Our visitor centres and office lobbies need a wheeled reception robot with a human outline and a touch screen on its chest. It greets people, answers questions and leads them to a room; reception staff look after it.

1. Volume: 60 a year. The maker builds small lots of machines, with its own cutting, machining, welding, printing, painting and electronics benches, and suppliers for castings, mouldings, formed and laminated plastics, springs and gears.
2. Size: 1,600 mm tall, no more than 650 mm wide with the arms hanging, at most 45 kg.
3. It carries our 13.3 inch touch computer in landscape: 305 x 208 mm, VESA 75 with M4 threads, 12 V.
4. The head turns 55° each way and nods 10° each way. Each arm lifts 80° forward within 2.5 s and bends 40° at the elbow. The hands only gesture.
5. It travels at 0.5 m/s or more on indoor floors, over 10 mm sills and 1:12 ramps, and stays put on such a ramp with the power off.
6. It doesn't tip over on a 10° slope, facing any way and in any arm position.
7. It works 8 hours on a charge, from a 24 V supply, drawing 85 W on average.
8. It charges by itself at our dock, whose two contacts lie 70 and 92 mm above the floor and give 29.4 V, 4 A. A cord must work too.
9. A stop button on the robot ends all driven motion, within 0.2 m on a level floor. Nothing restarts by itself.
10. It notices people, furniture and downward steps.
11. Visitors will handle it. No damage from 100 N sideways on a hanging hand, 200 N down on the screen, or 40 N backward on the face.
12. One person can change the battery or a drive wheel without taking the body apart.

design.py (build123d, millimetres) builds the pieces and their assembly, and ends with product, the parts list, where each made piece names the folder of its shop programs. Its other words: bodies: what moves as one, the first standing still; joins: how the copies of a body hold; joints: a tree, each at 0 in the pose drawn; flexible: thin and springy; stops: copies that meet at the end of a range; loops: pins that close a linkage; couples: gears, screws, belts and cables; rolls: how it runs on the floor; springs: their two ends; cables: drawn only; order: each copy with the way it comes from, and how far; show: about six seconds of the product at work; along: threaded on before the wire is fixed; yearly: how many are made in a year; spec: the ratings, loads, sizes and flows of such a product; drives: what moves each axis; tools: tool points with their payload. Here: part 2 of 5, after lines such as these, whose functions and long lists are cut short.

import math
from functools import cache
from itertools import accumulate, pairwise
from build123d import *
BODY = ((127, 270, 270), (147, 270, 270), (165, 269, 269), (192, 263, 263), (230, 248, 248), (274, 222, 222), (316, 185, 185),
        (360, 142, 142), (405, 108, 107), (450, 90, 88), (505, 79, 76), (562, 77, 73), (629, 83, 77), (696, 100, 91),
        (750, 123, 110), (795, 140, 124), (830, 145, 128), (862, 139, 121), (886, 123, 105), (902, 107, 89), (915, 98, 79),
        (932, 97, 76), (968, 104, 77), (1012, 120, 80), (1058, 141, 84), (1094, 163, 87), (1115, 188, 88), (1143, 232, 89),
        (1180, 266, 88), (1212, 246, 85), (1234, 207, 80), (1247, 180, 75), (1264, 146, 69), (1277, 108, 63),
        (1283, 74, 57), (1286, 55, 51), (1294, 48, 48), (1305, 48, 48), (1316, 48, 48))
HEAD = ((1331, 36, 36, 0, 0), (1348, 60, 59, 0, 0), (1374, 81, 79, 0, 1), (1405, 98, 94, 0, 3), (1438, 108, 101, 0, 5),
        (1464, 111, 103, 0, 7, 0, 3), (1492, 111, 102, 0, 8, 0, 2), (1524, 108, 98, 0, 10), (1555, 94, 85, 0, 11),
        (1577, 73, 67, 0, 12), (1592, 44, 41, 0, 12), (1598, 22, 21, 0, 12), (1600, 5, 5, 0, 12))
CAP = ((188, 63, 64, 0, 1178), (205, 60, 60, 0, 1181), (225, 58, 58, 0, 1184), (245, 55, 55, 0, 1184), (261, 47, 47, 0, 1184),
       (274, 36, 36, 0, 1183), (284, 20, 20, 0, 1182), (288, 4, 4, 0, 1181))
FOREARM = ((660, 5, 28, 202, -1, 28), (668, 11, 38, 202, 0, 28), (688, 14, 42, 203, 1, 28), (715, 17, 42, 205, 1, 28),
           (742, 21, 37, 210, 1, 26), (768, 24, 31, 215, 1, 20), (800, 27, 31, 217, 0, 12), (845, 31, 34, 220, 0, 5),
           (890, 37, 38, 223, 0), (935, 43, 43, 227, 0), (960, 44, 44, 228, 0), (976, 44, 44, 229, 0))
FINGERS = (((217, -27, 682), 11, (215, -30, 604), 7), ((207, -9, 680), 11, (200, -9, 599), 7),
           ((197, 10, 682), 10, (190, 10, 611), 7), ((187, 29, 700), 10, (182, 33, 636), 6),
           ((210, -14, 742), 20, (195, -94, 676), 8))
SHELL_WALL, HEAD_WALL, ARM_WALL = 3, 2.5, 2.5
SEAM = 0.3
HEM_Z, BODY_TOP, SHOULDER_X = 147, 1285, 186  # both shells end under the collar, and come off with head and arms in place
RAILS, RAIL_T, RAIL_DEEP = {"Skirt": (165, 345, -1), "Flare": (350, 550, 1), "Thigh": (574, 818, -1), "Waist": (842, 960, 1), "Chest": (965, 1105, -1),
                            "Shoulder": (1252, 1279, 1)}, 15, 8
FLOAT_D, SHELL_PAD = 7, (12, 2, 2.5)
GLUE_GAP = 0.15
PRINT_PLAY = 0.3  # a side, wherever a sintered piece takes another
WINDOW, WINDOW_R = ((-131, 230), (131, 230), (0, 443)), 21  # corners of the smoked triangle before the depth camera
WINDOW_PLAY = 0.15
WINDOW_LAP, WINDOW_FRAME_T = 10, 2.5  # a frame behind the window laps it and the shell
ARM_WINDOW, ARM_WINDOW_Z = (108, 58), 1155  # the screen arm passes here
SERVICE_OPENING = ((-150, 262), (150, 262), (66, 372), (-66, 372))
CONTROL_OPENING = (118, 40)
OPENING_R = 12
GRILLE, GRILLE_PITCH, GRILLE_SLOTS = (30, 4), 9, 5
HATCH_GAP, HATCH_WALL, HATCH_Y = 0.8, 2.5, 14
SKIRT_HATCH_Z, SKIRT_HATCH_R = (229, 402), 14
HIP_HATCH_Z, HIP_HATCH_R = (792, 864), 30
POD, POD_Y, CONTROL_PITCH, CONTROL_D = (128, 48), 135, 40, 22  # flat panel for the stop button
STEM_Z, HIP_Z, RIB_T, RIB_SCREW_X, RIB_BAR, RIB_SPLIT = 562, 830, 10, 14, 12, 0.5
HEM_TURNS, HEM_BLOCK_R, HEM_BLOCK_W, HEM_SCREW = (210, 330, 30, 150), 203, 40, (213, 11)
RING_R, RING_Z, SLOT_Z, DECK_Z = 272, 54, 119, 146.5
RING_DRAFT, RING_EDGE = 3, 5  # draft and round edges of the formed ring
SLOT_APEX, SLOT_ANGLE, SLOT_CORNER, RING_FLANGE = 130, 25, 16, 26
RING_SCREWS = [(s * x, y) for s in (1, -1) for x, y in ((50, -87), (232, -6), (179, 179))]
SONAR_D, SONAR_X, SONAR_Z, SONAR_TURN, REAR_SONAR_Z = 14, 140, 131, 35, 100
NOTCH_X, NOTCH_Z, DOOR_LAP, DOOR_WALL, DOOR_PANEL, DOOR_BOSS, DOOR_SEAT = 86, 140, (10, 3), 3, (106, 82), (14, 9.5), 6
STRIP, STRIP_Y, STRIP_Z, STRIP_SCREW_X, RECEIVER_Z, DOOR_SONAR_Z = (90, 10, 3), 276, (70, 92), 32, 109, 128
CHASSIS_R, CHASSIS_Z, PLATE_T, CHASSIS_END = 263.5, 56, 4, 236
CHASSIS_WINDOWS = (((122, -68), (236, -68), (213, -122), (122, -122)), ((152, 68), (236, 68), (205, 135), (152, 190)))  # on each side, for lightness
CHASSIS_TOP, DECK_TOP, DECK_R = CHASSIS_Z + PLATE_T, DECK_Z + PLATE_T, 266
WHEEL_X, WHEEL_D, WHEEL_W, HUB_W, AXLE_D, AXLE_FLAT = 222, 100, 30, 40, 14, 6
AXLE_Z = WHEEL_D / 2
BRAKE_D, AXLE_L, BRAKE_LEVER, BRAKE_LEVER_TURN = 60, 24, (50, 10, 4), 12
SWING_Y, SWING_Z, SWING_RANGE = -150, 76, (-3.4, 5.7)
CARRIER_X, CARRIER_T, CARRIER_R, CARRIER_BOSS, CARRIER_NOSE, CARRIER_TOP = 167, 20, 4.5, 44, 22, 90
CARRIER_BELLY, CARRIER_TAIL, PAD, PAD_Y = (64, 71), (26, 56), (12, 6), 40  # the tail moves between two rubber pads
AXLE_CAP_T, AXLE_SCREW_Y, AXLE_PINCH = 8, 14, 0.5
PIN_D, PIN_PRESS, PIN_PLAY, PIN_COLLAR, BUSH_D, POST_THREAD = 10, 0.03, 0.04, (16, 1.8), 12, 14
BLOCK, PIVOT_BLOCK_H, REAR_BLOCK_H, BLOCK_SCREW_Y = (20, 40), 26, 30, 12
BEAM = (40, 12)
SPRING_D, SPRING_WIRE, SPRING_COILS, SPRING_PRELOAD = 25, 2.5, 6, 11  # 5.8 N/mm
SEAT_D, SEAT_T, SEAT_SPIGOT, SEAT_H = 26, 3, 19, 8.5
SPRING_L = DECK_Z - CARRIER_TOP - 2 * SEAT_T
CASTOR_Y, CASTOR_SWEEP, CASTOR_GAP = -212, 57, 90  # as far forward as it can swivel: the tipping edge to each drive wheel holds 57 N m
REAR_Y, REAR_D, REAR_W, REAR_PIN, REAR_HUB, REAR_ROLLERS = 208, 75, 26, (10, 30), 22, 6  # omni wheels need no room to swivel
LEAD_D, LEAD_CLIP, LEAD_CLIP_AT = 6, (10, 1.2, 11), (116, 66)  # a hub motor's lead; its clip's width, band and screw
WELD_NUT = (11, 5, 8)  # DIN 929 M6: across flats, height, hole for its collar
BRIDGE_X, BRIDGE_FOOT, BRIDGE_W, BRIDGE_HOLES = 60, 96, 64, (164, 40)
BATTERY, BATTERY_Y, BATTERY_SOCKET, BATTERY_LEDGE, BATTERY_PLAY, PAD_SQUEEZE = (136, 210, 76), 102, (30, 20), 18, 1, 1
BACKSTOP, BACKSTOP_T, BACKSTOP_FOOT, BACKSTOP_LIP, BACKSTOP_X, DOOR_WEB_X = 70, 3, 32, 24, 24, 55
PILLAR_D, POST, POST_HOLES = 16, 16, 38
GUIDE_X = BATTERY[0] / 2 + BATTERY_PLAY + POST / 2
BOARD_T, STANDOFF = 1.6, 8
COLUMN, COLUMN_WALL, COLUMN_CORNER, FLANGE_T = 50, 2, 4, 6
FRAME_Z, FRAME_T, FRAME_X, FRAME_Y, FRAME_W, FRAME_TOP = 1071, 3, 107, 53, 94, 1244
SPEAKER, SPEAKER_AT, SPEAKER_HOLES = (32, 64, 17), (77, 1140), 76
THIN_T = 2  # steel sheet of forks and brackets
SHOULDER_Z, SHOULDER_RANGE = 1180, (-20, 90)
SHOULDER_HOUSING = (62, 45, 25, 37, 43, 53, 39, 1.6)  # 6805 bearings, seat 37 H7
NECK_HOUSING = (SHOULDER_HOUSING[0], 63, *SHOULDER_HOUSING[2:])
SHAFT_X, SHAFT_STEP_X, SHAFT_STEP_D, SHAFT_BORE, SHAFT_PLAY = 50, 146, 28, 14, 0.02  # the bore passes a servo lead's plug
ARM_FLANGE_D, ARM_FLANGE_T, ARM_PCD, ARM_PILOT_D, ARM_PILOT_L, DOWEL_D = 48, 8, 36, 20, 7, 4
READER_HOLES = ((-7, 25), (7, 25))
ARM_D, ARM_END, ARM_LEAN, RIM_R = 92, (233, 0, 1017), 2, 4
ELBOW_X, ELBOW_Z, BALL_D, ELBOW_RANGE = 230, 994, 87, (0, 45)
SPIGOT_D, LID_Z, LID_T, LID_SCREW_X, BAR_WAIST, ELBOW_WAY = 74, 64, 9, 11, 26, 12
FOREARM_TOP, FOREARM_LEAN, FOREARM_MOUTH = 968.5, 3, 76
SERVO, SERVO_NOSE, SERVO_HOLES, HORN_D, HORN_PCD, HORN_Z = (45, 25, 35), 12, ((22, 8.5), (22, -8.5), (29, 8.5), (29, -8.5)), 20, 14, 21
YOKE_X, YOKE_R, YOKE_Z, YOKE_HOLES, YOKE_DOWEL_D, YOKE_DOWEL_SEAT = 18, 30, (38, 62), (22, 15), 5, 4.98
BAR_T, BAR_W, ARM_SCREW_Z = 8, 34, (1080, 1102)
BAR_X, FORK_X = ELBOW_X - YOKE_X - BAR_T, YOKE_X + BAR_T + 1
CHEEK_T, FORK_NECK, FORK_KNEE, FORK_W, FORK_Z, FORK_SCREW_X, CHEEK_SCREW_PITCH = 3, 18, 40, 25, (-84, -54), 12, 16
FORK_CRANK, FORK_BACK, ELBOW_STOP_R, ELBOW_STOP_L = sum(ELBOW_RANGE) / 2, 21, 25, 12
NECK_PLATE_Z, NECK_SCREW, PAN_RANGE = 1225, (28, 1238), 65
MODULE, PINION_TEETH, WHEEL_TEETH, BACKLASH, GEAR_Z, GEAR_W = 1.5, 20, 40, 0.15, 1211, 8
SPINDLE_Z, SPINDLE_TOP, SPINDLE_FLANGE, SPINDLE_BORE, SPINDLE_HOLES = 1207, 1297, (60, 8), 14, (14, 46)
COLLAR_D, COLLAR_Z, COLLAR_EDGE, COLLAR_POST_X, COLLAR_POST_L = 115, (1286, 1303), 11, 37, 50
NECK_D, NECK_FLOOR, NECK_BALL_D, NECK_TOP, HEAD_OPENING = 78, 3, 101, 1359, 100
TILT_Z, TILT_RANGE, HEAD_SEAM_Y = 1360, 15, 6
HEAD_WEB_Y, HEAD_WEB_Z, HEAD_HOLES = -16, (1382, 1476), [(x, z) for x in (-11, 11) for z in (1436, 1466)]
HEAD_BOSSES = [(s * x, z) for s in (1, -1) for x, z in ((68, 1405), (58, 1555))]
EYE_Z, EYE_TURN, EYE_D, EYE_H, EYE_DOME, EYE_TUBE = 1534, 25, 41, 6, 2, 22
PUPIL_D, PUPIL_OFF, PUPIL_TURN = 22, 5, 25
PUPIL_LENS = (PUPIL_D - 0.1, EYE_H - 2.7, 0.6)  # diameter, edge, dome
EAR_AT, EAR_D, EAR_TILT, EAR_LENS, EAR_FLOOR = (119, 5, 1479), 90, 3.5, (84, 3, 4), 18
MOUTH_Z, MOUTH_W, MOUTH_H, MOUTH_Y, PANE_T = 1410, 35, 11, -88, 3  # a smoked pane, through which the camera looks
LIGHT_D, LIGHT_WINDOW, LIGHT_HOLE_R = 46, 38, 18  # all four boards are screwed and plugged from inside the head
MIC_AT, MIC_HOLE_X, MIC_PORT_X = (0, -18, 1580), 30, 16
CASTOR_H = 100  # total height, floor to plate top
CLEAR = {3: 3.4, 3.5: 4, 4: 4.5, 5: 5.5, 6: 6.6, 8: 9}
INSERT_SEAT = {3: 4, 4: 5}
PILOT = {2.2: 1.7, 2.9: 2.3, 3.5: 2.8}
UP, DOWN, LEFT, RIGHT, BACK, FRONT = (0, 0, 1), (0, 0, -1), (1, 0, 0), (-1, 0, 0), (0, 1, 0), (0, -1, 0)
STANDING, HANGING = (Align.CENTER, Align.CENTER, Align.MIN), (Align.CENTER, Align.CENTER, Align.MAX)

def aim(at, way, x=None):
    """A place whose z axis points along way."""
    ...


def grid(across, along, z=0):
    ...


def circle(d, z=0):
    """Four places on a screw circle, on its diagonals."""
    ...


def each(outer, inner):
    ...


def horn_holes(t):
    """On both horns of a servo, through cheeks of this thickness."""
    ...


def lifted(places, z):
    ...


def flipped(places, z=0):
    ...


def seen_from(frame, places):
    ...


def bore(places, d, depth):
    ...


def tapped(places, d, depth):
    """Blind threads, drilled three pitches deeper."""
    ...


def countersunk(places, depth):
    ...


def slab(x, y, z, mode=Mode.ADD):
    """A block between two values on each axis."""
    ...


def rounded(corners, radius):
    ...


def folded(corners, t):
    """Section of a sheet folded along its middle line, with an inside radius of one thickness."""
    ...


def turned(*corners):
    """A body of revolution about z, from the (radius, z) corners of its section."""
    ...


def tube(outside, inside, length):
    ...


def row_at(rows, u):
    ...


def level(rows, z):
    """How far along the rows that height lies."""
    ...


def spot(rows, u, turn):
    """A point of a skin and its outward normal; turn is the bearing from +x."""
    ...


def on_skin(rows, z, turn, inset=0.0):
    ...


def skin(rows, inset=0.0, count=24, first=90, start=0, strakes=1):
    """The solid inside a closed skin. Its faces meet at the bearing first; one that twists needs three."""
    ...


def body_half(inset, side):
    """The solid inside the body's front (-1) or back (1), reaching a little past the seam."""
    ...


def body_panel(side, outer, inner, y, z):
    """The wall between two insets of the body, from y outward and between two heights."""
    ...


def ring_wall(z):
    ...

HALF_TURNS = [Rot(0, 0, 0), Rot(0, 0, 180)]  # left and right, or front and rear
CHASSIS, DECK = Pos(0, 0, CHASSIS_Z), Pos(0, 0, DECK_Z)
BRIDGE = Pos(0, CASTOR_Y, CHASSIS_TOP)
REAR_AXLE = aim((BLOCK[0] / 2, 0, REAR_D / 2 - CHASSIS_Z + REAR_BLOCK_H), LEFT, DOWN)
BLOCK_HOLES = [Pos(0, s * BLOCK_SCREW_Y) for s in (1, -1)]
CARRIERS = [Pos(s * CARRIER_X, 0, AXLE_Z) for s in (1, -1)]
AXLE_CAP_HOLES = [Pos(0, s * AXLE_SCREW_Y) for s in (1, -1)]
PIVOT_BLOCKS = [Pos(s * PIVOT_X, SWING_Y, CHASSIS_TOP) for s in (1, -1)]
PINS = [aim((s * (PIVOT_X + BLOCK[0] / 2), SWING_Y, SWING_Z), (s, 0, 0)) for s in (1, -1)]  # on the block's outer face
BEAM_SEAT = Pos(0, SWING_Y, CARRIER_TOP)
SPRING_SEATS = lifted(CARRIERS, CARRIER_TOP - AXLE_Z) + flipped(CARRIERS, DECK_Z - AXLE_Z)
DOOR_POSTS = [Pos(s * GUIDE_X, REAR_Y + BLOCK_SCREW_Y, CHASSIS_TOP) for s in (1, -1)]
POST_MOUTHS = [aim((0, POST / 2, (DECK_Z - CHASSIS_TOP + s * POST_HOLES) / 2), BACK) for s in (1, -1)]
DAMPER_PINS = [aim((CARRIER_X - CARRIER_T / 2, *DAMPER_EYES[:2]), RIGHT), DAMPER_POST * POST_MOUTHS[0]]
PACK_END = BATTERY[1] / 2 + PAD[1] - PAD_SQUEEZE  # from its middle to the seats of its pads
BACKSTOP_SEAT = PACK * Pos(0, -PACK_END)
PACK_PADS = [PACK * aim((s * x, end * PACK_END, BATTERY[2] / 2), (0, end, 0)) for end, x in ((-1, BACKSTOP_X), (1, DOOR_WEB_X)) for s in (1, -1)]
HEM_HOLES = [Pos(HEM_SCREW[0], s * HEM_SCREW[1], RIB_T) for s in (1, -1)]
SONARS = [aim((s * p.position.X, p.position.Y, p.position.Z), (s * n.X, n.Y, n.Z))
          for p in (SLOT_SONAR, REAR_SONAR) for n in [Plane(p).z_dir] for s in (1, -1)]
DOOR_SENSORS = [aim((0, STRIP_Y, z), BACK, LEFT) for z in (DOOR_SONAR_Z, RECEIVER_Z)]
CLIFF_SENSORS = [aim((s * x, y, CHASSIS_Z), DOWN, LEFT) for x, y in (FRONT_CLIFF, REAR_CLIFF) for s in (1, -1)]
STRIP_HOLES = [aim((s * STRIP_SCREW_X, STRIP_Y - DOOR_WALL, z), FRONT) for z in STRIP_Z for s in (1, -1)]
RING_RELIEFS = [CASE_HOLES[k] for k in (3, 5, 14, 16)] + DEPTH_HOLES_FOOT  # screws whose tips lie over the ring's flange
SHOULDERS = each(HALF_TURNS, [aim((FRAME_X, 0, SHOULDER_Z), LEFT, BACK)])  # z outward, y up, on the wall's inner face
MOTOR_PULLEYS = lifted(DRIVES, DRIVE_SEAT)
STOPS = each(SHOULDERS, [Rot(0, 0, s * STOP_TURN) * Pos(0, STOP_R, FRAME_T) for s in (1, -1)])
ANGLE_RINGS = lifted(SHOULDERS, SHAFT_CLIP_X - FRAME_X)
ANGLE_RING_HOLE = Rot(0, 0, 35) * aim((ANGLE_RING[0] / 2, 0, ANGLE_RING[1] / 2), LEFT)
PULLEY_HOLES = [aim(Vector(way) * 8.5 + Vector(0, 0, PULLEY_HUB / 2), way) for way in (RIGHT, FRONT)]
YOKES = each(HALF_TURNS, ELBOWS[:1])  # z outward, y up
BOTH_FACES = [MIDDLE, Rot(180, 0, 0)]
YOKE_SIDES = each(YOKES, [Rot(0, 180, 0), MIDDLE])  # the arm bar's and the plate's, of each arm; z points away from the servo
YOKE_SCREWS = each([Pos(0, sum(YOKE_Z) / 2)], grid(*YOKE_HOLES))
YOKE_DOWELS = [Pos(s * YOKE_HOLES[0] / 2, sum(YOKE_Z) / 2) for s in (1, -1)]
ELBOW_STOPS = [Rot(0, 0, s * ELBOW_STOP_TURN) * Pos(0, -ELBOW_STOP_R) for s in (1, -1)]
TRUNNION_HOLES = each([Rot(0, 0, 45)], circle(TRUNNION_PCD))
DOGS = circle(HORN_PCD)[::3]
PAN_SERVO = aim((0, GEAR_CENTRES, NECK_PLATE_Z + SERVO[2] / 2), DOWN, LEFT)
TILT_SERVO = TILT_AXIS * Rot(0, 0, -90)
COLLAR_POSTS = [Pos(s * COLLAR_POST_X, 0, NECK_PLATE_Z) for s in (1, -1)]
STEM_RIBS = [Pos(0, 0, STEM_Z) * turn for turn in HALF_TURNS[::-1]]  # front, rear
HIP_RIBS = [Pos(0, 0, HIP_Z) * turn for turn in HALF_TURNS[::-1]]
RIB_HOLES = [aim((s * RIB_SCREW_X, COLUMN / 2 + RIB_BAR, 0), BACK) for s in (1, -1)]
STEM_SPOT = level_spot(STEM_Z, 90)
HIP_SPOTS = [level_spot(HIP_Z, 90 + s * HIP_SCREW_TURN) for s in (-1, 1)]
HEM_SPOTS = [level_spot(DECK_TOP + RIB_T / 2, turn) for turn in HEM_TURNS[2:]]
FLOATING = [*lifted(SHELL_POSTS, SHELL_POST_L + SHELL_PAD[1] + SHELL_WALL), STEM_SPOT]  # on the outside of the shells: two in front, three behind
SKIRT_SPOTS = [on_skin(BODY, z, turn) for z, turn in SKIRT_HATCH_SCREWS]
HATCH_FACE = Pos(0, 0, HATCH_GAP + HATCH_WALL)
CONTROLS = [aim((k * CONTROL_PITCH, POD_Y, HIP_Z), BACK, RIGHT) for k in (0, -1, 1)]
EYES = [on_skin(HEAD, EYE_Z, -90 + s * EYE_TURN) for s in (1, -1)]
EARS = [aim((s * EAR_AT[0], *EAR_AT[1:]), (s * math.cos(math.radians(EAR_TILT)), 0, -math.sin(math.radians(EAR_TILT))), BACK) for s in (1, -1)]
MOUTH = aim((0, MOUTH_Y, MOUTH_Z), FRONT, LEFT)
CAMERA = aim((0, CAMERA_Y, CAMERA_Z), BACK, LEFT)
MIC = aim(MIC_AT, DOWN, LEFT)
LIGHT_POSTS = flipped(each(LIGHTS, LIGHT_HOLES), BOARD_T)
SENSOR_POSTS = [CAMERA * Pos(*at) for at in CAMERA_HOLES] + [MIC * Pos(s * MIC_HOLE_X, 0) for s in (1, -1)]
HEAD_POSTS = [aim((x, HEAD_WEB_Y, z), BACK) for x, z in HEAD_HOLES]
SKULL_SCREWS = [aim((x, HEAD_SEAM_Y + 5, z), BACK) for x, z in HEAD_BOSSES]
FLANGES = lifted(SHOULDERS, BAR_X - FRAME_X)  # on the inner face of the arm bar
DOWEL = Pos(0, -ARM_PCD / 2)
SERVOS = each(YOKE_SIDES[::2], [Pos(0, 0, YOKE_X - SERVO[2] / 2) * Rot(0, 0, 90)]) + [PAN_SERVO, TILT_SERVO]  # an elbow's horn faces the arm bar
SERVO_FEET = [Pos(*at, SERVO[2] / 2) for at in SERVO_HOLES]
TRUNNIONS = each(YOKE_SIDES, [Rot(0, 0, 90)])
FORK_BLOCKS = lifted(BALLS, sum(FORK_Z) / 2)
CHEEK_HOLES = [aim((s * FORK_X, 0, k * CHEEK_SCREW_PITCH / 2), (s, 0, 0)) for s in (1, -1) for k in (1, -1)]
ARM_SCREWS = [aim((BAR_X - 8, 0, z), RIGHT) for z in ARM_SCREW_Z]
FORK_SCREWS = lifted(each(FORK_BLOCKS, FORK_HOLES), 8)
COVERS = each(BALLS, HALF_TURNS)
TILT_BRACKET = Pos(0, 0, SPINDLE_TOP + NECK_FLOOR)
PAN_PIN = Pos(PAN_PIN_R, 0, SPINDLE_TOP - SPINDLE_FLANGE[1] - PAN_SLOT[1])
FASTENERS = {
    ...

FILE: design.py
    "Pulley screw": ("ISO4026 M4x4", each(MOTOR_PULLEYS, [hole * Pos(0, 0, -sunk) for hole, sunk in zip(PULLEY_HOLES, (1.5, 0.5 + SHAFT_PLAY / 2))])),
    "Stop screw": ("ISO4762 M6x12", STOPS),
    "Stop nut": ("ISO7040 M6", flipped(STOPS, -FRAME_T)),
    "Angle ring screw": ("ISO4026 M3x5", lifted(each(ANGLE_RINGS, [ANGLE_RING_HOLE]), -0.5 - SHAFT_PLAY / 2)),
    "Reader screw": ("ISO7380 M3x12", flipped(each(SHOULDERS, [Pos(*at) for at in READER_HOLES]), -SHOULDER_HOUSING[1] - 7)),
    "Flange screw": ("ISO4762 M4x16", flipped(each(FLANGES, circle(ARM_PCD)), -ARM_FLANGE_T)),
    "Flange dowel": ("ISO2338 4x12", lifted(each(FLANGES, [DOWEL]), -ARM_FLANGE_T)),
    "Arm screw": ("ISO4762 M4x16", each(HALF_TURNS, ARM_SCREWS)),
    "Elbow servo screw": ("ISO7380 M3x12", lifted(each(SERVOS[:2], SERVO_FEET), BAR_T)),
    "Elbow dog screw": ("ISO4762 M3x4", each(SERVOS[:2], lifted(DOGS, HORN_Z))),
    "Yoke screw": ("ISO4762 M4x50", each(YOKES, lifted(YOKE_SCREWS, YOKE_X + BAR_T))),
    "Yoke dowel": ("ISO2338 5x50", each(YOKES, lifted(YOKE_DOWELS, -25))),
    "Elbow stop pin": ("ISO2338 4x12", each(YOKE_SIDES, lifted(ELBOW_STOPS, FORK_X + CHEEK_T - ELBOW_STOP_L))),
    "Trunnion screw": ("ISO7380 M3x8", each(TRUNNIONS, lifted(TRUNNION_HOLES, FORK_X + CHEEK_T))),
    "Cheek screw": ("ISO7380 M4x12", lifted(each(FORK_BLOCKS, CHEEK_HOLES), CHEEK_T)),
    "Cover screw": ("TAPPING 2.9x13", each(COVERS, [aim((LID_SCREW_X, -5, LID_Z + LID_T / 2), FRONT)])),
    "Fork screw": ("ISO4762 M4x20", FORK_SCREWS),
    "Pan servo screw": ("ISO7380 M3x8", lifted(each([PAN_SERVO], SERVO_FEET), FRAME_T)),
    "Pinion screw": ("ISO4762 M3x14", each([PAN_SERVO], circle(HORN_PCD, PAN_SERVO.position.Z - GEAR_Z))),
    "Pan stop pin": ("ISO2338 4x12", [PAN_PIN]),
    "Collar screw": ("ISO7380 M3x8", lifted(COLLAR_POSTS, COLLAR_POST_L + 3)),
    "Neck screw": ("ISO4762 M4x12", each([TILT_BRACKET], grid(*SPINDLE_HOLES, THIN_T))),
    "Tilt servo screw": ("ISO7380 M3x6", lifted(each([TILT_SERVO], each(BOTH_FACES, SERVO_FEET)), THIN_T)),
    "Tilt horn screw": ("ISO7380 M3x6", lifted(each([TILT_SERVO], horn_holes(THIN_T)), 0.05)),
    "Face screw": ("TAPPING 3.5x13", lifted(HEAD_POSTS, THIN_T)),
    "Skull screw": ("TAPPING 2.9x9.5", SKULL_SCREWS),
    "Head board screw": ("TAPPING 2.2x6.5", lifted(LIGHT_POSTS + SENSOR_POSTS, BOARD_T)),
    "Rib screw": ("ISO4762 M4x70", each([STEM_RIBS[1], HIP_RIBS[1]], RIB_HOLES)),
    "Rib insert": ("INSERT M4x8", flipped(each([STEM_RIBS[0], HIP_RIBS[0]], RIB_HOLES), -RIB_BAR)),
    "Shell insert": ("INSERT M3x6", lifted([STEM_SPOT, *HEM_SPOTS, *HIP_SPOTS], -4)),
    "Hatch insert": ("INSERT M3x3", SKIRT_SPOTS),
    "Shell screw": ("ISO7380 M3x12", lifted(FLOATING, SHELL_PAD[1])),
    "Skirt screw": ("ISO10642 M3x10", HEM_SPOTS),
    "Hip hatch screw": ("ISO10642 M3x16", each(HIP_SPOTS, [HATCH_FACE])),
    "Skirt hatch screw": ("ISO10642 M3x8", each(SKIRT_SPOTS, [HATCH_FACE])),
}


def thread_of(standard):
    """Diameter and length in a standard part's name."""
    return [float(size) for size in standard.split()[1].lstrip("M").split("x")]


def screw_holes(frame, names, threaded=False):
    """Through holes for these screws in a piece that stands at frame."""
    for name in names:
        standard, places = FASTENERS[name]
        d, length = thread_of(standard)
        bore(seen_from(frame, places), d if threaded else CLEAR[d], length + 1)


# ================================================================ body skin
def window_outline(grow=0.0):
    with BuildSketch() as outline:
        add(rounded(WINDOW, WINDOW_R))
        if grow:
            offset(amount=grow)
    return outline.sketch


def front_openings():
    """Seen from the front: x across, height up."""
    with BuildSketch() as openings:
        add(window_outline())
        with Locations((0, ARM_WINDOW_Z)):
            RectangleRounded(*ARM_WINDOW, OPENING_R / 2)
    return openings.sketch


def back_openings():
    with BuildSketch() as openings:
        add(rounded(SERVICE_OPENING, OPENING_R))
        with Locations((0, HIP_Z)):
            RectangleRounded(*CONTROL_OPENING, OPENING_R)
        with Locations(*[(s * SPEAKER_AT[0], SPEAKER_AT[1]) for s in (1, -1)]), GridLocations(0, GRILLE_PITCH, 1, GRILLE_SLOTS):
            SlotOverall(*GRILLE)
    return openings.sketch


def body_shell(side, openings):
    with BuildPart() as shell:
        add(body_panel(side, 0, SHELL_WALL, SEAM / 2, (HEM_Z, BODY_TOP)))
        with BuildSketch(Plane.XZ):
            add(openings)
            with Locations(*[(s * (SHOULDER_X + 60), SHOULDER_Z) for s in (1, -1)]):  # arm holes
                Rectangle(120, 200)
        extrude(amount=-side * 300, mode=Mode.SUBTRACT)
    return shell.part


def make_front_shell():
    with BuildPart() as shell:
        add(body_shell(-1, front_openings()))
        bore(lifted(FLOATING[:2], 2), FLOAT_D, 8)  # behind the screen
    return shell.part


def make_back_shell():
    with BuildPart() as shell:
        add(body_shell(1, back_openings()))
        countersunk(HEM_SPOTS, 2 * SHELL_WALL)
        bore(lifted(FLOATING[2:] + HIP_SPOTS, 2), FLOAT_D, 9)
        bore(lifted(SKIRT_SPOTS, 2), INSERT_SEAT[3], 8)
    return shell.part


def make_sensor_window():
    with BuildPart() as window:
        add(body_panel(-1, 0, SHELL_WALL, 60, (WINDOW[0][1] - 10, WINDOW[2][1])))
        with BuildSketch(Plane.XZ):
            add(window_outline(-WINDOW_PLAY))
        extrude(amount=300, mode=Mode.INTERSECT)
    return window.part


def make_window_frame():
    with BuildPart() as frame:
        add(body_panel(-1, SHELL_WALL + GLUE_GAP, SHELL_WALL + GLUE_GAP + WINDOW_FRAME_T, 50, (WINDOW[0][1] - 2 * WINDOW_LAP, WINDOW[2][1])))
        with BuildSketch(Plane.XZ):
            add(window_outline(WINDOW_LAP))
            add(window_outline(-WINDOW_LAP), mode=Mode.SUBTRACT)
        extrude(amount=300, mode=Mode.INTERSECT)
    return frame.part


def seam_rail(name):
    """Cut flat to the inside of the shells, where its faces meet them. Its x runs across the body, and its y up."""
    def inside(u, inset):
        low, high = 0, 20
        for _ in range(20):
            turn = (low + high) / 2
            at, normal = spot(BODY, u, turn)
            at -= normal * inset
            low, high = (turn, high) if at.Y < RAIL_T / 2 else (low, turn)
        return at.X, at.Z
    start, end = (level(BODY, z) for z in RAILS[name][:2])
    outer, inner = ([inside(start + (end - start) * k / 16, SHELL_WALL + GLUE_GAP + deep) for k in range(17)] for deep in (0, RAIL_DEEP))
    with BuildPart() as rail:
        with BuildSketch():
            with BuildLine():
                for edge in (outer, inner):
                    for k in range(0, 16, 2):
                        ThreePointArc(*edge[k:k + 3])
                Line(outer[0], inner[0])
                Line(outer[-1], inner[-1])
            make_face()
        extrude(amount=RAIL_T / 2, both=True)
    return rail.part


def skirt_hatch_plan():
    """Seen from above: the lower corners are round."""
    reach = on_skin(BODY, SKIRT_HATCH_Z[0], 0, -HATCH_GAP - HATCH_WALL).position.X + 3
    with BuildSketch() as plan:
        Circle(reach)
        with Locations((0, HATCH_Y - 1 + reach)):
            Rectangle(3 * reach, 2 * reach, mode=Mode.INTERSECT)
        fillet(plan.vertices().group_by(Axis.Y)[0], SKIRT_HATCH_R)
    return plan.sketch


def make_skirt_hatch():
    with BuildPart() as hatch:
        add(body_panel(1, -HATCH_GAP - HATCH_WALL, -HATCH_GAP, HATCH_Y, SKIRT_HATCH_Z))
        extrude(skirt_hatch_plan(), amount=STEM_Z, mode=Mode.INTERSECT)
        countersunk(each(SKIRT_SPOTS, [HATCH_FACE]), 2 * HATCH_WALL)
    return hatch.part


def make_hip_hatch():
    low, high = HIP_HATCH_Z
    with BuildPart() as hatch:
        add(body_half(-HATCH_GAP - HATCH_WALL, 1))
        extrude(Plane.YZ * rounded([(HATCH_Y / 2, low), (200, low), (200, high), (HATCH_Y / 2, high)], HIP_HATCH_R), amount=200, both=True, mode=Mode.INTERSECT)
        with BuildSketch(Plane(CONTROLS[0])):  # flat pod for the controls
            RectangleRounded(*POD, OPENING_R + 4)
        extrude(amount=-40)
        add(body_half(-HATCH_GAP, 1), mode=Mode.SUBTRACT)
        with BuildSketch(Plane(CONTROLS[0]).offset(-HATCH_WALL)):
            RectangleRounded(POD[0] - 2 * HATCH_WALL, POD[1] - 2 * HATCH_WALL, OPENING_R + 4 - HATCH_WALL)
        extrude(amount=-40, mode=Mode.SUBTRACT)
        bore(CONTROLS, CONTROL_D + 0.3, 2 * HATCH_WALL)  # IEC 60947 panel hole 22.3
        countersunk(each(HIP_SPOTS, [HATCH_FACE]), 2 * HATCH_WALL)
    return hatch.part


def rib_size(z):
    """Half width and half depth that a rib of this height has room for."""
    sizes = [row_at(BODY, level(BODY, z + k * RIB_T / 2))[1:3] for k in (-1, 0, 1)]
    return [min(size) - SHELL_WALL - GLUE_GAP for size in zip(*sizes)]


def rib(z, spots, hollow):
    """Two of them are screwed together through the column, from the back; each rim carries a body shell."""
    width, depth = rib_size(z)
    with BuildPart() as part:
        with BuildSketch(Plane.XY.offset(-RIB_T / 2)):
            Ellipse(width, depth)
            with Locations((0, RIB_SPLIT + depth)):
                Rectangle(3 * width, 2 * depth, mode=Mode.INTERSECT)
            Rectangle(COLUMN + 1, COLUMN, mode=Mode.SUBTRACT)
            if hollow:  # room for the controls, and lightening holes
                with Locations((0, COLUMN / 2 + RIB_BAR + depth)):
                    RectangleRounded(CONTROL_OPENING[0] + 6, 2 * depth, 6, mode=Mode.SUBTRACT)
                with Locations(*[(s * 0.66 * width, 0.3 * depth) for s in (1, -1)]):
                    Circle(round(0.19 * depth), mode=Mode.SUBTRACT)
            else:  # ways for the driver
                with Locations(*[(s * RIB_SCREW_X, COLUMN / 2 + RIB_BAR + depth) for s in (1, -1)]):
                    Rectangle(10, 2 * depth, mode=Mode.SUBTRACT)
        extrude(amount=RIB_T)
        bore(RIB_HOLES, INSERT_SEAT[4], RIB_BAR)
        bore([Pos(0, 0, -z) * place for place in spots], INSERT_SEAT[3], 16)
    return part.part


def make_stem_rib():
    return rib(STEM_Z, [STEM_SPOT], False)


def make_hip_rib():
    return rib(HIP_Z, HIP_SPOTS, True)


def make_hem_block():
    reach = rib_size(DECK_TOP + RIB_T / 2)[0]
    with BuildPart() as block:
        with BuildSketch():
            with Locations((HEM_BLOCK_R + 50, 0)):
                RectangleRounded(100, HEM_BLOCK_W, 5)
            Circle(reach, mode=Mode.INTERSECT)
        extrude(amount=RIB_T)
        bore(HEM_HOLES, CLEAR[4], RIB_T)
        bore([aim((reach, 0, RIB_T / 2), LEFT)], INSERT_SEAT[3], 13)
    return block.part


def island_plan(inset):
    """What stands behind the scanner's slot: a V in front, the full round at the back."""
    rise = math.tan(math.radians(SLOT_ANGLE))
    apex = inset / math.cos(math.radians(SLOT_ANGLE)) - SLOT_APEX
    with BuildSketch() as plan:
        Polygon((0, apex), (400, apex + 400 * rise), (400, 400), (-400, 400), (-400, apex + 400 * rise), align=None)
        with Locations(Rot(0, 0, -90)):
            Circle(RING_R - inset, mode=Mode.INTERSECT)
        fillet([v for v in plan.vertices() if v.Y < RING_R / 2], max(SLOT_CORNER - inset, 8))
    return plan.sketch


def ring_body(inset, below=0):
    """The solid inside the base ring, with its wall moved in by inset and drawn on below its rim."""
    grown = inset - below * math.tan(math.radians(RING_DRAFT))
    parts = []
    for plan, top in ((Rot(0, 0, -90) * Face(Wire.make_circle(RING_R - grown)), SLOT_Z), (island_plan(grown), DECK_Z)):
        with BuildPart() as step:
            extrude(Pos(0, 0, RING_Z - below) * plan, amount=top - inset - RING_Z + below, dir=UP, taper=RING_DRAFT)
            fillet(step.edges().group_by(Axis.Z)[-1], RING_EDGE - inset)
        parts.append(step.part)
    return parts[0] + parts[1]


def make_base_ring():
    with BuildPart() as ring:
        add(ring_body(0))
        add(ring_body(SHELL_WALL, 2), mode=Mode.SUBTRACT)
        extrude(Pos(0, 0, DECK_Z) * island_plan(RING_FLANGE), amount=2 * SHELL_WALL, dir=DOWN, mode=Mode.SUBTRACT)
        bore([Pos(x, y, DECK_Z) for x, y in RING_SCREWS], CLEAR[4], 2 * SHELL_WALL)
        bore(RING_RELIEFS, CLEAR[4], PLATE_T + 2 * SHELL_WALL)
        bore(lifted(SONARS, 2), SONAR_D + 0.2, 8)
        slab((-NOTCH_X, NOTCH_X), (CHASSIS_END, RING_R), (RING_Z, NOTCH_Z), Mode.SUBTRACT)
    return ring.part


def ring_cone(grow):
    return turned((0, RING_Z), (RING_R + grow, RING_Z), (ring_wall(DECK_Z) + grow, DECK_Z), (0, DECK_Z))


def make_battery_door():
    """Its webs press the pack home, and their lips keep it down. The flat panel insulates the two charging strips."""
    panel = Plane(aim((0, STRIP_Y, NOTCH_Z - DOOR_PANEL[1] / 2), BACK, LEFT))
    pack, lip, web, seats = BATTERY_Y + PACK_END, CHASSIS_TOP + BATTERY[2] + BATTERY_PLAY / 2, HATCH_WALL / 2, each(DOOR_POSTS, POST_MOUTHS)
    with BuildPart() as inside:  # cut off in the middle of the wall
        for x in (DOOR_WEB_X, -DOOR_WEB_X):
            slab((x - web, x + web), (pack, RING_R), (CHASSIS_TOP + BATTERY_PLAY, lip))
            slab((x - web, x + web), (CHASSIS_END + 2, RING_R), (CHASSIS_Z, lip))
            slab((x - PAD[0] / 2, x + PAD[0] / 2), (pack - BACKSTOP_LIP, RING_R), (lip, lip + DOOR_WALL))
        slab((-DOOR_WEB_X, DOOR_WEB_X), (CHASSIS_END + 2, STRIP_Y), (CHASSIS_Z, CHASSIS_Z + DOOR_WALL))  # ledge for the cliff sensors
        with Locations(*PACK_PADS[2:]):
            Cylinder(PAD[0] / 2 + 1, DOOR_WALL, align=STANDING)
        with Locations(*seats):
            Cylinder(DOOR_BOSS[0] / 2, 50, align=STANDING)
        add(ring_cone(HATCH_GAP + web), mode=Mode.INTERSECT)
    with BuildPart() as door:
        add(ring_cone(HATCH_GAP + HATCH_WALL))
        with BuildSketch(Plane.XZ), Locations((0, RING_Z)):
            RectangleRounded(2 * (NOTCH_X + DOOR_LAP[0]), 2 * (NOTCH_Z + DOOR_LAP[1] - RING_Z), OPENING_R / 2)
        extrude(amount=-2 * RING_R, mode=Mode.INTERSECT)
        with BuildSketch(panel):
            RectangleRounded(*DOOR_PANEL, 8)
        extrude(amount=-20)
        add(ring_cone(HATCH_GAP), mode=Mode.SUBTRACT)
        with BuildSketch(panel.offset(-DOOR_WALL)):
            RectangleRounded(*[size - 2 * DOOR_WALL for size in DOOR_PANEL], 8 - DOOR_WALL)
        extrude(amount=-20, mode=Mode.SUBTRACT)
        add(inside.part)
        bore(DOOR_SENSORS + CLIFF_SENSORS[2:], SONAR_D + 2 * PRINT_PLAY, DOOR_WALL)
        bore(STRIP_HOLES, CLEAR[3], DOOR_WALL)
        bore(lifted(seats, DOOR_SEAT), CLEAR[5], DOOR_SEAT)
        bore(flipped(seats, DOOR_SEAT), DOOR_BOSS[1], 50)
    return door.part


def make_charge_strip():
    with BuildPart() as strip:
        with BuildSketch():
            SlotOverall(*STRIP[:2])
        extrude(amount=STRIP[2])
        bore([Pos(s * STRIP_SCREW_X, 0, STRIP[2]) for s in (1, -1)], 3, STRIP[2])
    return strip.part


# ================================================================ head and neck skin
def make_collar():
    """Its floor is piloted on the neck housing, and its rim covers the top of both shells."""
    low, high = COLLAR_Z
    inside, wall, seat = NECK_D / 2 + 2, NECK_D / 2 + 5, NECK_PLATE_Z + COLLAR_POST_L
    pilot = NECK_HOUSING[0] / 2 + PRINT_PLAY
    with BuildPart() as collar:
        with BuildSketch(Plane.XZ) as section:
            Polygon((pilot, seat), (wall, seat), (wall, high - 4), (COLLAR_D / 2 - 9, high - 4), (COLLAR_D / 2 - 2.5, high - COLLAR_EDGE), (COLLAR_D / 2 - 2.5, low),
                    (COLLAR_D / 2, low), (COLLAR_D / 2, high), (inside, high), (inside, seat + 3), (pilot, seat + 3), align=None)
            fillet(section.vertices().group_by(Axis.X)[-1].sort_by(Axis.Y)[-1], COLLAR_EDGE)
        revolve(axis=Axis.Z)
        bore([Pos(s * COLLAR_POST_X, 0, seat + 3) for s in (1, -1)], CLEAR[3], 3)
    return collar.part


def make_neck_sleeve():
    """A tube that flares into a ball about the tilt axis, on which the head's rim rides."""
    with BuildPart() as sleeve:
        for inset, mode in ((0, Mode.ADD), (HEAD_WALL, Mode.SUBTRACT)):
            with Locations((0, 0, SPINDLE_TOP + NECK_FLOOR * bool(inset))):
                Cylinder(NECK_D / 2 - inset, TILT_Z - SPINDLE_TOP, align=STANDING, mode=mode)
            with Locations((0, 0, TILT_Z)):
                Sphere(NECK_BALL_D / 2 - inset, mode=mode)
        split(bisect_by=Plane.XY.offset(NECK_TOP), keep=Keep.BOTTOM)
        bore([Pos(0, 0, SPINDLE_TOP + NECK_FLOOR)], SPINDLE_BORE + 2, NECK_FLOOR)
        bore(grid(*SPINDLE_HOLES, SPINDLE_TOP + NECK_FLOOR), CLEAR[4], NECK_FLOOR)
    return sleeve.part


def head_skin(inset):
    return skin(HEAD, inset, 40)


def head_half(side):
    with BuildPart() as half:
        add(head_skin(0))
        slab((-200, 200), (HEAD_SEAM_Y + side * 0.05, side * 200), (TILT_Z - 100, TILT_Z + 300), Mode.INTERSECT)
        add(head_skin(HEAD_WALL), mode=Mode.SUBTRACT)
        bore([Pos(0, 0, TILT_Z)], HEAD_OPENING, 60)
        bore(lifted(EARS, 5), EAR_D + 2 * PRINT_PLAY if side > 0 else EAR_D - 4, 35)
    return half.part

def mouth_outline(grow=0.0):
    with BuildSketch() as outline:
        with BuildLine():
            Line((-MOUTH_W / 2, 0), (MOUTH_W / 2, 0))
            ThreePointArc((-MOUTH_W / 2, 0), (0, -MOUTH_H), (MOUTH_W / 2, 0))
        make_face()
        fillet(outline.vertices(), 0.8)
        if grow:
            offset(amount=grow)
    return outline.sketch


def make_face_shell():
    bosses = [aim((x, HEAD_SEAM_Y + 2, z), BACK) for x, z in HEAD_BOSSES]
    ports = [MIC * Pos(s * MIC_PORT_X, 0) for s in (1, -1)]
    with BuildPart() as inside:  # bosses, cut off in the middle of the wall
        with Locations(*bosses, *HEAD_POSTS):
            Cylinder(4.5, 120, align=HANGING)
        with Locations(*SENSOR_POSTS, *ports):
            Cylinder(3, 45, align=HANGING)
        for x, z in (((-1, 1), (HEAD_HOLES[0][1], HEAD_HOLES[1][1])), *[((HEAD_HOLES[0][0], HEAD_HOLES[2][0]), (z - 1, z + 1)) for _, z in HEAD_HOLES[:2]]):
            slab(x, (-130, HEAD_WEB_Y - 2), z)
        slab((-MOUTH_W / 2 - 3, MOUTH_W / 2 + 3), (-130, MOUTH_Y + PANE_T + 1), (MOUTH_Z - MOUTH_H - 3, MOUTH_Z + 3))
        add(head_skin(HEAD_WALL / 2), mode=Mode.INTERSECT)
    with BuildPart() as face:
        add(head_half(-1))
        add(inside.part)
        with Locations(*lifted(EYES, -4)):  # light tubes
            Cylinder(LIGHT_D / 2 + 0.5, EYE_TUBE - 4, align=HANGING)
        bore(lifted(EYES, 3), EYE_D + 2 * PRINT_PLAY, EYE_H + 3)
        bore(EYES, LIGHT_WINDOW, EYE_TUBE)
        with Locations(*EARS):  # ear cups
            add(turned((LIGHT_WINDOW / 2, -EAR_FLOOR), (EAR_LENS[0] / 2 - 2, -EAR_FLOOR), (EAR_LENS[0] / 2 - 2, -EAR_LENS[1]),
                       (EAR_LENS[0] / 2 + PRINT_PLAY, -EAR_LENS[1]), (EAR_LENS[0] / 2 + PRINT_PLAY, 0), (EAR_D / 2 - 1, 0), (EAR_D / 2, -1), (EAR_D / 2, -27),
                       (EAR_D / 2 - 3, -27), (EAR_D / 2 - 3, -EAR_FLOOR - 3), (LIGHT_WINDOW / 2, -EAR_FLOOR - 3)))
        with Locations(*LIGHT_POSTS):
            Cylinder(2.6, 8, align=HANGING)
        extrude(MOUTH * Pos(0, 0, -PANE_T) * mouth_outline(), amount=20, dir=FRONT, mode=Mode.SUBTRACT)
        bore([CAMERA * Pos(0, 0, -10)], 9, 14)
        bore(ports, 2, 30)
        bore(LIGHT_POSTS + SENSOR_POSTS, PILOT[2.2], 7)
        bore(bosses, PILOT[2.9], 10)
        bore(HEAD_POSTS, PILOT[3.5], 13)
    return face.part


def make_head_back():
    seats = [aim((x, HEAD_SEAM_Y + 0.05, z), BACK) for x, z in HEAD_BOSSES]
    with BuildPart() as wells:
        with Locations(*seats):
            Cylinder(6, 120, align=STANDING)
        add(head_skin(HEAD_WALL / 2), mode=Mode.INTERSECT)
    with BuildPart() as back:
        add(head_half(1))
        add(wells.part)
        bore(flipped(seats), 9 + 2 * PRINT_PLAY, 1.95)  # the face's bosses enter here
        bore(SKULL_SCREWS, 3.2, 5)
        bore(flipped(SKULL_SCREWS), 7, 120)
    return back.part


def lens(d, edge, dome):
    """A domed disc that stands on z = 0."""
    radius = (d * d / 4 + dome * dome) / (2 * dome)
    with BuildPart() as part:
        Cylinder(d / 2, edge + dome + 1, align=STANDING)
        with Locations((0, 0, edge + dome - radius)):
            Sphere(radius, rotation=(0, 90, 0), mode=Mode.INTERSECT)
    return part.part


def make_eye_ring():
    with BuildPart() as ring:
        add(lens(EYE_D, EYE_H - EYE_DOME, EYE_DOME))
        bore([Pos(0, -PUPIL_OFF, EYE_H + 1)], PUPIL_D, EYE_H - 1)
    return ring.part


def make_pupil():
    return lens(*PUPIL_LENS)


def make_ear_lens():
    return lens(*EAR_LENS)


def make_mouth_pane():
    with BuildPart() as pane:
        extrude(mouth_outline(-PRINT_PLAY), amount=PANE_T, dir=DOWN)
    return pane.part


# ================================================================ arm skin
def make_upper_arm():
    """Shoulder cap and arm in one; it is the same on both sides."""
    end = Pos(ARM_END) * Rot(0, ARM_LEAN, 0)
    length = SHOULDER_Z - ARM_END[2]
    with BuildPart() as room:
        add(Plane.YZ * skin(CAP, ARM_WALL, first=45))
        split(bisect_by=Plane.YZ.offset(CAP[0][0] + ARM_WALL))
        with Locations(end * Pos(0, 0, ARM_WALL) * Rot(0, 0, 90)):
            Cylinder(ARM_D / 2 - ARM_WALL, length - 2 * ARM_WALL, align=STANDING)
    with BuildPart() as arm:
        with Locations(end * Rot(0, 0, 90)):
            Cylinder(ARM_D / 2, length, align=STANDING)
        fillet(arm.edges().sort_by(Axis.Z)[0], RIM_R)
        add(Plane.YZ * skin(CAP, 0, first=45))
        add(room.part, mode=Mode.SUBTRACT)
        slab((BAR_X - 13, BAR_X), (-7, 7), (ARM_SCREW_Z[0] - 7, ARM_SCREW_Z[1] + 7))  # pad on the arm bar
        bore([aim((CAP[0][0], 0, SHOULDER_Z), RIGHT)], ARM_FLANGE_D + 4, 2 * ARM_WALL)
        bore([Pos(ELBOW_X, 0, ARM_END[2] + 5)], SPIGOT_D + 2, 10)
        bore(ARM_SCREWS, CLEAR[4], 8)
        bore(lifted(ARM_SCREWS, 12), 8.2, 12)
    return arm.part


def make_elbow_cover():
    """Half of the silver ball; its spigot stands in the upper arm, and its lid closes round the waist of the arm bar."""
    bar, half = ELBOW_X - BAR_X - BAR_T / 2, BAR_T / 2 + PRINT_PLAY
    with BuildPart() as cover:
        for inset, top, mode in ((0, LID_Z + LID_T, Mode.ADD), (ARM_WALL, LID_Z, Mode.SUBTRACT)):
            Sphere(BALL_D / 2 - inset, mode=mode)
            Cylinder(SPIGOT_D / 2 - inset, top, align=STANDING, mode=mode)
            if not inset:
                chamfer(cover.edges().sort_by(Axis.Z)[-1], 1)
        split(bisect_by=Plane.XZ)
        for s in (1, -1):
            slab((s * (bar - half), s * (bar + half)), (-BAR_WAIST / 2 - PRINT_PLAY, 0), (LID_Z - 1, LID_Z + LID_T), Mode.SUBTRACT)
            with BuildSketch(Plane.YZ.offset(s * (FORK_X + CHEEK_T / 2))):  # a cheek swings here, inside the forearm's mouth
                with Locations(Rot(0, 0, -FORK_CRANK - 1) * Pos(0, -BALL_D / 2)):
                    Rectangle(FORK_NECK + 2, BALL_D)
                Polygon((0, 0), (-BALL_D * math.tan(math.radians(FORK_CRANK)), -BALL_D), (0, -BALL_D), align=None)
            extrude(amount=CHEEK_T / 2 + 1, both=True, mode=Mode.SUBTRACT)
        bore([Pos(0, 0, LID_Z + LID_T)], ELBOW_WAY, LID_T + 1)
        bore([aim((-LID_SCREW_X, 0, LID_Z + LID_T / 2), BACK)], PILOT[2.9], 10)
        bore([aim((LID_SCREW_X, 0, LID_Z + LID_T / 2), BACK)], 3.2, 6)
        bore([aim((LID_SCREW_X, -5, LID_Z + LID_T / 2), BACK)], 6.2, SPIGOT_D / 2)
    return cover.part


def finger(root, thick, tip, thin):
    length = math.dist(root, tip)
    taper = math.degrees(math.asin((thick - thin) / length))
    with BuildPart() as part:
        with BuildSketch(Plane.XZ):
            with BuildLine():
                knuckle = CenterArc((0, 0), thick, -90, 90 + taper)
                end = CenterArc((0, length), thin, taper, 90 - taper)
                Line(knuckle @ 1, end @ 0)
                Line(end @ 1, knuckle @ 0)
            make_face()
        revolve(axis=Axis.Z)
    return aim(root, Vector(tip) - Vector(root)) * part.part


@cache
def make_left_forearm():
    top = Plane(Pos(ELBOW_X, 0, FOREARM_TOP) * Rot(0, FOREARM_LEAN, 0))
    fork, heads, deep = FORK_X + CHEEK_T + PRINT_PLAY, HEADS["ISO7380"][4], FORK_W / 2
    floor, brim, seats = ELBOW_Z + FORK_Z[0], ELBOW_Z + FORK_Z[1] - 2, FORK_SCREWS[:2]
    with BuildPart() as room:
        add(skin(FOREARM, ARM_WALL, 36, 50, start=2, strakes=3))
        split(bisect_by=top.offset(-ARM_WALL), keep=Keep.BOTTOM)
        slab((ELBOW_X - 60, ELBOW_X + 60), (-deep - 4, deep + 4), (floor - 3, brim), Mode.SUBTRACT)  # socket
        slab((ELBOW_X - 1.2, ELBOW_X + 1.2), (-60, 0), (floor, brim - 4), Mode.SUBTRACT)
        with Locations(*lifted(seats, -8)):
            Cylinder(6.5, 40, align=STANDING, mode=Mode.SUBTRACT)
    with BuildPart() as arm:
        add(skin(FOREARM, 0, 36, 50, strakes=3))
        split(bisect_by=top, keep=Keep.BOTTOM)
        fillet(arm.faces().sort_by(Axis.Z)[-1].edges(), RIM_R)
        for sizes in FINGERS:
            add(finger(*sizes))
        add(room.part, mode=Mode.SUBTRACT)
        bore([Pos(ELBOW_X - 0.5, 0, FOREARM_TOP + 5)], FOREARM_MOUTH, 11)
        slab((ELBOW_X - fork, ELBOW_X + fork), (-deep - 2 * PRINT_PLAY, deep), (floor, brim), Mode.SUBTRACT)  # the fork is screwed against its back wall
        slab((ELBOW_X - fork - heads[1], ELBOW_X + fork + heads[1]), (-heads[0] / 2 - PRINT_PLAY, heads[0] / 2 + PRINT_PLAY), (floor + 2, brim), Mode.SUBTRACT)
        bore(seats, CLEAR[4], 9)
        bore(lifted(seats, 30), 8, 30)
    return arm.part


def make_right_forearm():
    with BuildPart() as arm:
        mirror(make_left_forearm(), about=Plane.YZ)
    return arm.part


# ================================================================ base
def make_chassis():
    brake, rear = CARRIER_X + CARRIER_T / 2, GUIDE_X + BLOCK[0] / 2
    with BuildPart() as chassis:
        with BuildSketch() as plan:
            Circle(CHASSIS_R)
            with Locations((0, CASTOR_Y)):
                add(Rot(0, 0, -90) * Face(Wire.make_circle(CASTOR_SWEEP)), mode=Mode.SUBTRACT)
                Rectangle(CASTOR_GAP, 2 * CASTOR_SWEEP, align=(Align.CENTER, Align.MAX), mode=Mode.SUBTRACT)
            with Locations((0, CHASSIS_END)):
                Rectangle(2 * rear, 50, align=(Align.CENTER, Align.MIN), mode=Mode.SUBTRACT)
            with Locations(*[(s * (rear + REAR_PIN[1] / 2), REAR_Y - REAR_D / 2) for s in (1, -1)]):
                Rectangle(REAR_PIN[1], 2 * REAR_D, align=(Align.CENTER, Align.MIN), mode=Mode.SUBTRACT)
            with Locations(*each(HALF_TURNS, [Pos(brake, 0)])):  # wheel, and brake with its lever
                Rectangle(WHEEL_X + HUB_W / 2 + 4 - brake, WHEEL_D + 8, align=(Align.MIN, Align.CENTER), mode=Mode.SUBTRACT)
                Rectangle(brake - LEAD_CLIP_AT[0] + LEAD_D + 2, BRAKE_D, align=(Align.MAX, Align.CENTER), mode=Mode.SUBTRACT)  # axle clamp and motor lead
            with Locations((0, BATTERY_Y)):  # the pack lies on the rim of this window
                Rectangle(BATTERY[0] - 2 * BATTERY_LEDGE, BATTERY[1] - 2 * BATTERY_LEDGE, mode=Mode.SUBTRACT)
            fillet([corner for corner in plan.vertices() if abs(corner.Y) > 1], PLATE_T)
            for corners in CHASSIS_WINDOWS:
                window = rounded(corners, 2 * PLATE_T)
                add([window, window.mirror(Plane.YZ)], mode=Mode.SUBTRACT)
        extrude(amount=PLATE_T)
        bore(seen_from(CHASSIS, CLIFF_SENSORS[:2]), SONAR_D + 2 * PRINT_PLAY, PLATE_T)
        screw_holes(CHASSIS, ["Pillar screw", "Bridge bolt", "Rear block bolt"])
        screw_holes(CHASSIS, ["Backstop screw", "Clip screw"], threaded=True)
    return chassis.part


def make_castor_bridge():
    leg, foot, top = BRIDGE_X + PLATE_T / 2, PLATE_T / 2, CASTOR_H - CHASSIS_TOP + PLATE_T / 2
    section = folded([(-BRIDGE_FOOT, foot), (-leg, foot), (-leg, top), (leg, top), (leg, foot), (BRIDGE_FOOT, foot)], PLATE_T)
    with BuildPart() as bridge:
        extrude(Plane.XZ * section, amount=BRIDGE_W / 2, both=True)
        bore(seen_from(BRIDGE, lifted(PLACES["Castor nut"], 1)), WELD_NUT[2], PLATE_T + 1)
        screw_holes(BRIDGE, ["Bridge bolt"])
    return bridge.part


def make_cross_beam():
    """Ties the two carriers into one swing axle."""
    with BuildPart() as beam:
        Box(2 * CARRIER_X + CARRIER_T, *BEAM, align=STANDING)
        screw_holes(BEAM_SEAT, ["Beam screw"])
    return beam.part


def landing(z, turn):
    """Height of a carrier's face that meets, at this turn of the swing axle, the rear edge of a pad whose top lies at z."""
    reach, turn = PAD_Y + PAD[0] / 2 - 1 - SWING_Y, math.radians(turn)
    return SWING_Z + (z - SWING_Z) * math.cos(turn) - reach * math.sin(turn)


def make_wheel_carrier():
    """One arm of the swing axle. The hub motor's axle enters its slot from below, and the spring stands right above it."""
    nose, boss, foot, (front, rear) = SWING_Y - CARRIER_NOSE, CARRIER_BOSS / 2, AXLE_Z + AXLE_PINCH - AXLE_FLAT, CARRIER_TAIL
    low, high = landing(CHASSIS_TOP + PAD[1], SWING_RANGE[0]), landing(DECK_Z - PAD[1], SWING_RANGE[1])
    with BuildPart() as carrier:
        with BuildSketch(Plane.YZ):
            with Locations((0, -AXLE_Z)):
                add(rounded([(nose, CARRIER_BELLY[0]), (-boss, CARRIER_BELLY[1]), (-boss, foot), (boss, foot), (boss, low), (rear, low), (rear, high),
                             (front, high), (front, CARRIER_TOP), (nose, CARRIER_TOP)], CARRIER_R))
            with Locations((0, -AXLE_D / 2)):
                SlotCenterToCenter(AXLE_D, AXLE_D, rotation=90, mode=Mode.SUBTRACT)
        extrude(amount=CARRIER_T / 2, both=True)
        bore([aim((CARRIER_T / 2, SWING_Y, SWING_Z - AXLE_Z), LEFT)], BUSH_D, CARRIER_T)  # 12 H7
        tapped(flipped(AXLE_CAP_HOLES, foot - AXLE_Z), 6, POST_THREAD)
        tapped(each([Pos(0, SWING_Y, CARRIER_TOP - AXLE_Z)], BLOCK_HOLES), 6, POST_THREAD + 1)
        tapped(seen_from(CARRIERS[0], SPRING_SEATS[:1]), 4, 8)
        tapped(seen_from(CARRIERS[0], DAMPER_PINS[:1]), 5, 12)
    return carrier.part


def make_spring_seat():
    """Its spigot keeps the spring's end in place."""
    hole, spigot = CLEAR[4] / 2, SEAT_SPIGOT / 2
    return turned((hole, 0), (SEAT_D / 2, 0), (SEAT_D / 2, SEAT_T), (spigot, SEAT_T), (spigot, SEAT_H - 1), (spigot - 1, SEAT_H), (hole, SEAT_H))


def make_wheel_spring():
    return tube(SPRING_D, SPRING_D - 2 * SPRING_WIRE, SPRING_L)


def make_axle_cap():
    """Drawn onto the axle's flat, it takes the torque of motor and brake."""
    with BuildPart() as cap:
        add(block((CARRIER_T, CARRIER_BOSS + 4, AXLE_CAP_T), 4))
        bore(lifted(AXLE_CAP_HOLES, AXLE_CAP_T), CLEAR[6], AXLE_CAP_T)
    return cap.part


def make_pivot_block():
    with BuildPart() as part:
        Box(*BLOCK, PIVOT_BLOCK_H, align=STANDING)
        tapped(flipped(BLOCK_HOLES), 6, POST_THREAD)
        bore(seen_from(PIVOT_BLOCKS[0], PINS[:1]), PIN_D, BLOCK[0])  # 10 H7
    return part.part


def make_rear_block():
    """Hangs under the chassis, and takes a rear wheel's axle."""
    with BuildPart() as part:
        Box(*BLOCK, REAR_BLOCK_H, align=STANDING)
        bore(lifted(BLOCK_HOLES, REAR_BLOCK_H), CLEAR[6], REAR_BLOCK_H)
        bore([REAR_AXLE], 8, BLOCK[0])
    return part.part


def make_square_post():
    """Stands between chassis and deck like a pillar; the door or the damper is screwed to its side."""
    with BuildPart() as post:
        Box(POST, POST, DECK_Z - CHASSIS_TOP, align=STANDING)
        tapped([Pos(0, 0, DECK_Z - CHASSIS_TOP), Rot(180, 0, 0)], 6, POST_THREAD)
        bore(POST_MOUTHS, 5, POST)
    return post.part


def make_pivot_pin():
    """Pressed into its block up to the collar, whose face is z = 0; the collar locates the swing axle sideways."""
    seat, journal, (collar, thick), end = (PIN_D + PIN_PRESS) / 2, (PIN_D - PIN_PLAY) / 2, PIN_COLLAR, CARRIER_T + 3
    return turned((0, 1 - BLOCK[0]), (seat - 0.5, 1 - BLOCK[0]), (seat, 1.5 - BLOCK[0]), (seat, 0), (collar / 2, 0), (collar / 2, thick), (journal, thick),
                  (journal, end - 0.5), (journal - 0.5, end), (0, end))


def make_pillar():
    with BuildPart() as pillar:
        Cylinder(PILLAR_D / 2, DECK_Z - CHASSIS_TOP, align=STANDING)
        chamfer(pillar.edges().filter_by(GeomType.CIRCLE), 0.5)
        tapped([Pos(0, 0, DECK_Z - CHASSIS_TOP), Rot(180, 0, 0)], 6, POST_THREAD)
    return pillar.part


def make_backstop():
    """The pack's front end runs under its lip and against its pads."""
    middle = BACKSTOP_T / 2
    lip = BATTERY[2] + BATTERY_PLAY / 2 + middle
    with BuildPart() as stop:
        extrude(Plane.YZ * folded([(-BACKSTOP_FOOT, middle), (-middle, middle), (-middle, lip), (BACKSTOP_LIP, lip)], BACKSTOP_T), amount=BACKSTOP / 2, both=True)
        screw_holes(BACKSTOP_SEAT, ["Backstop screw"])
    return stop.part
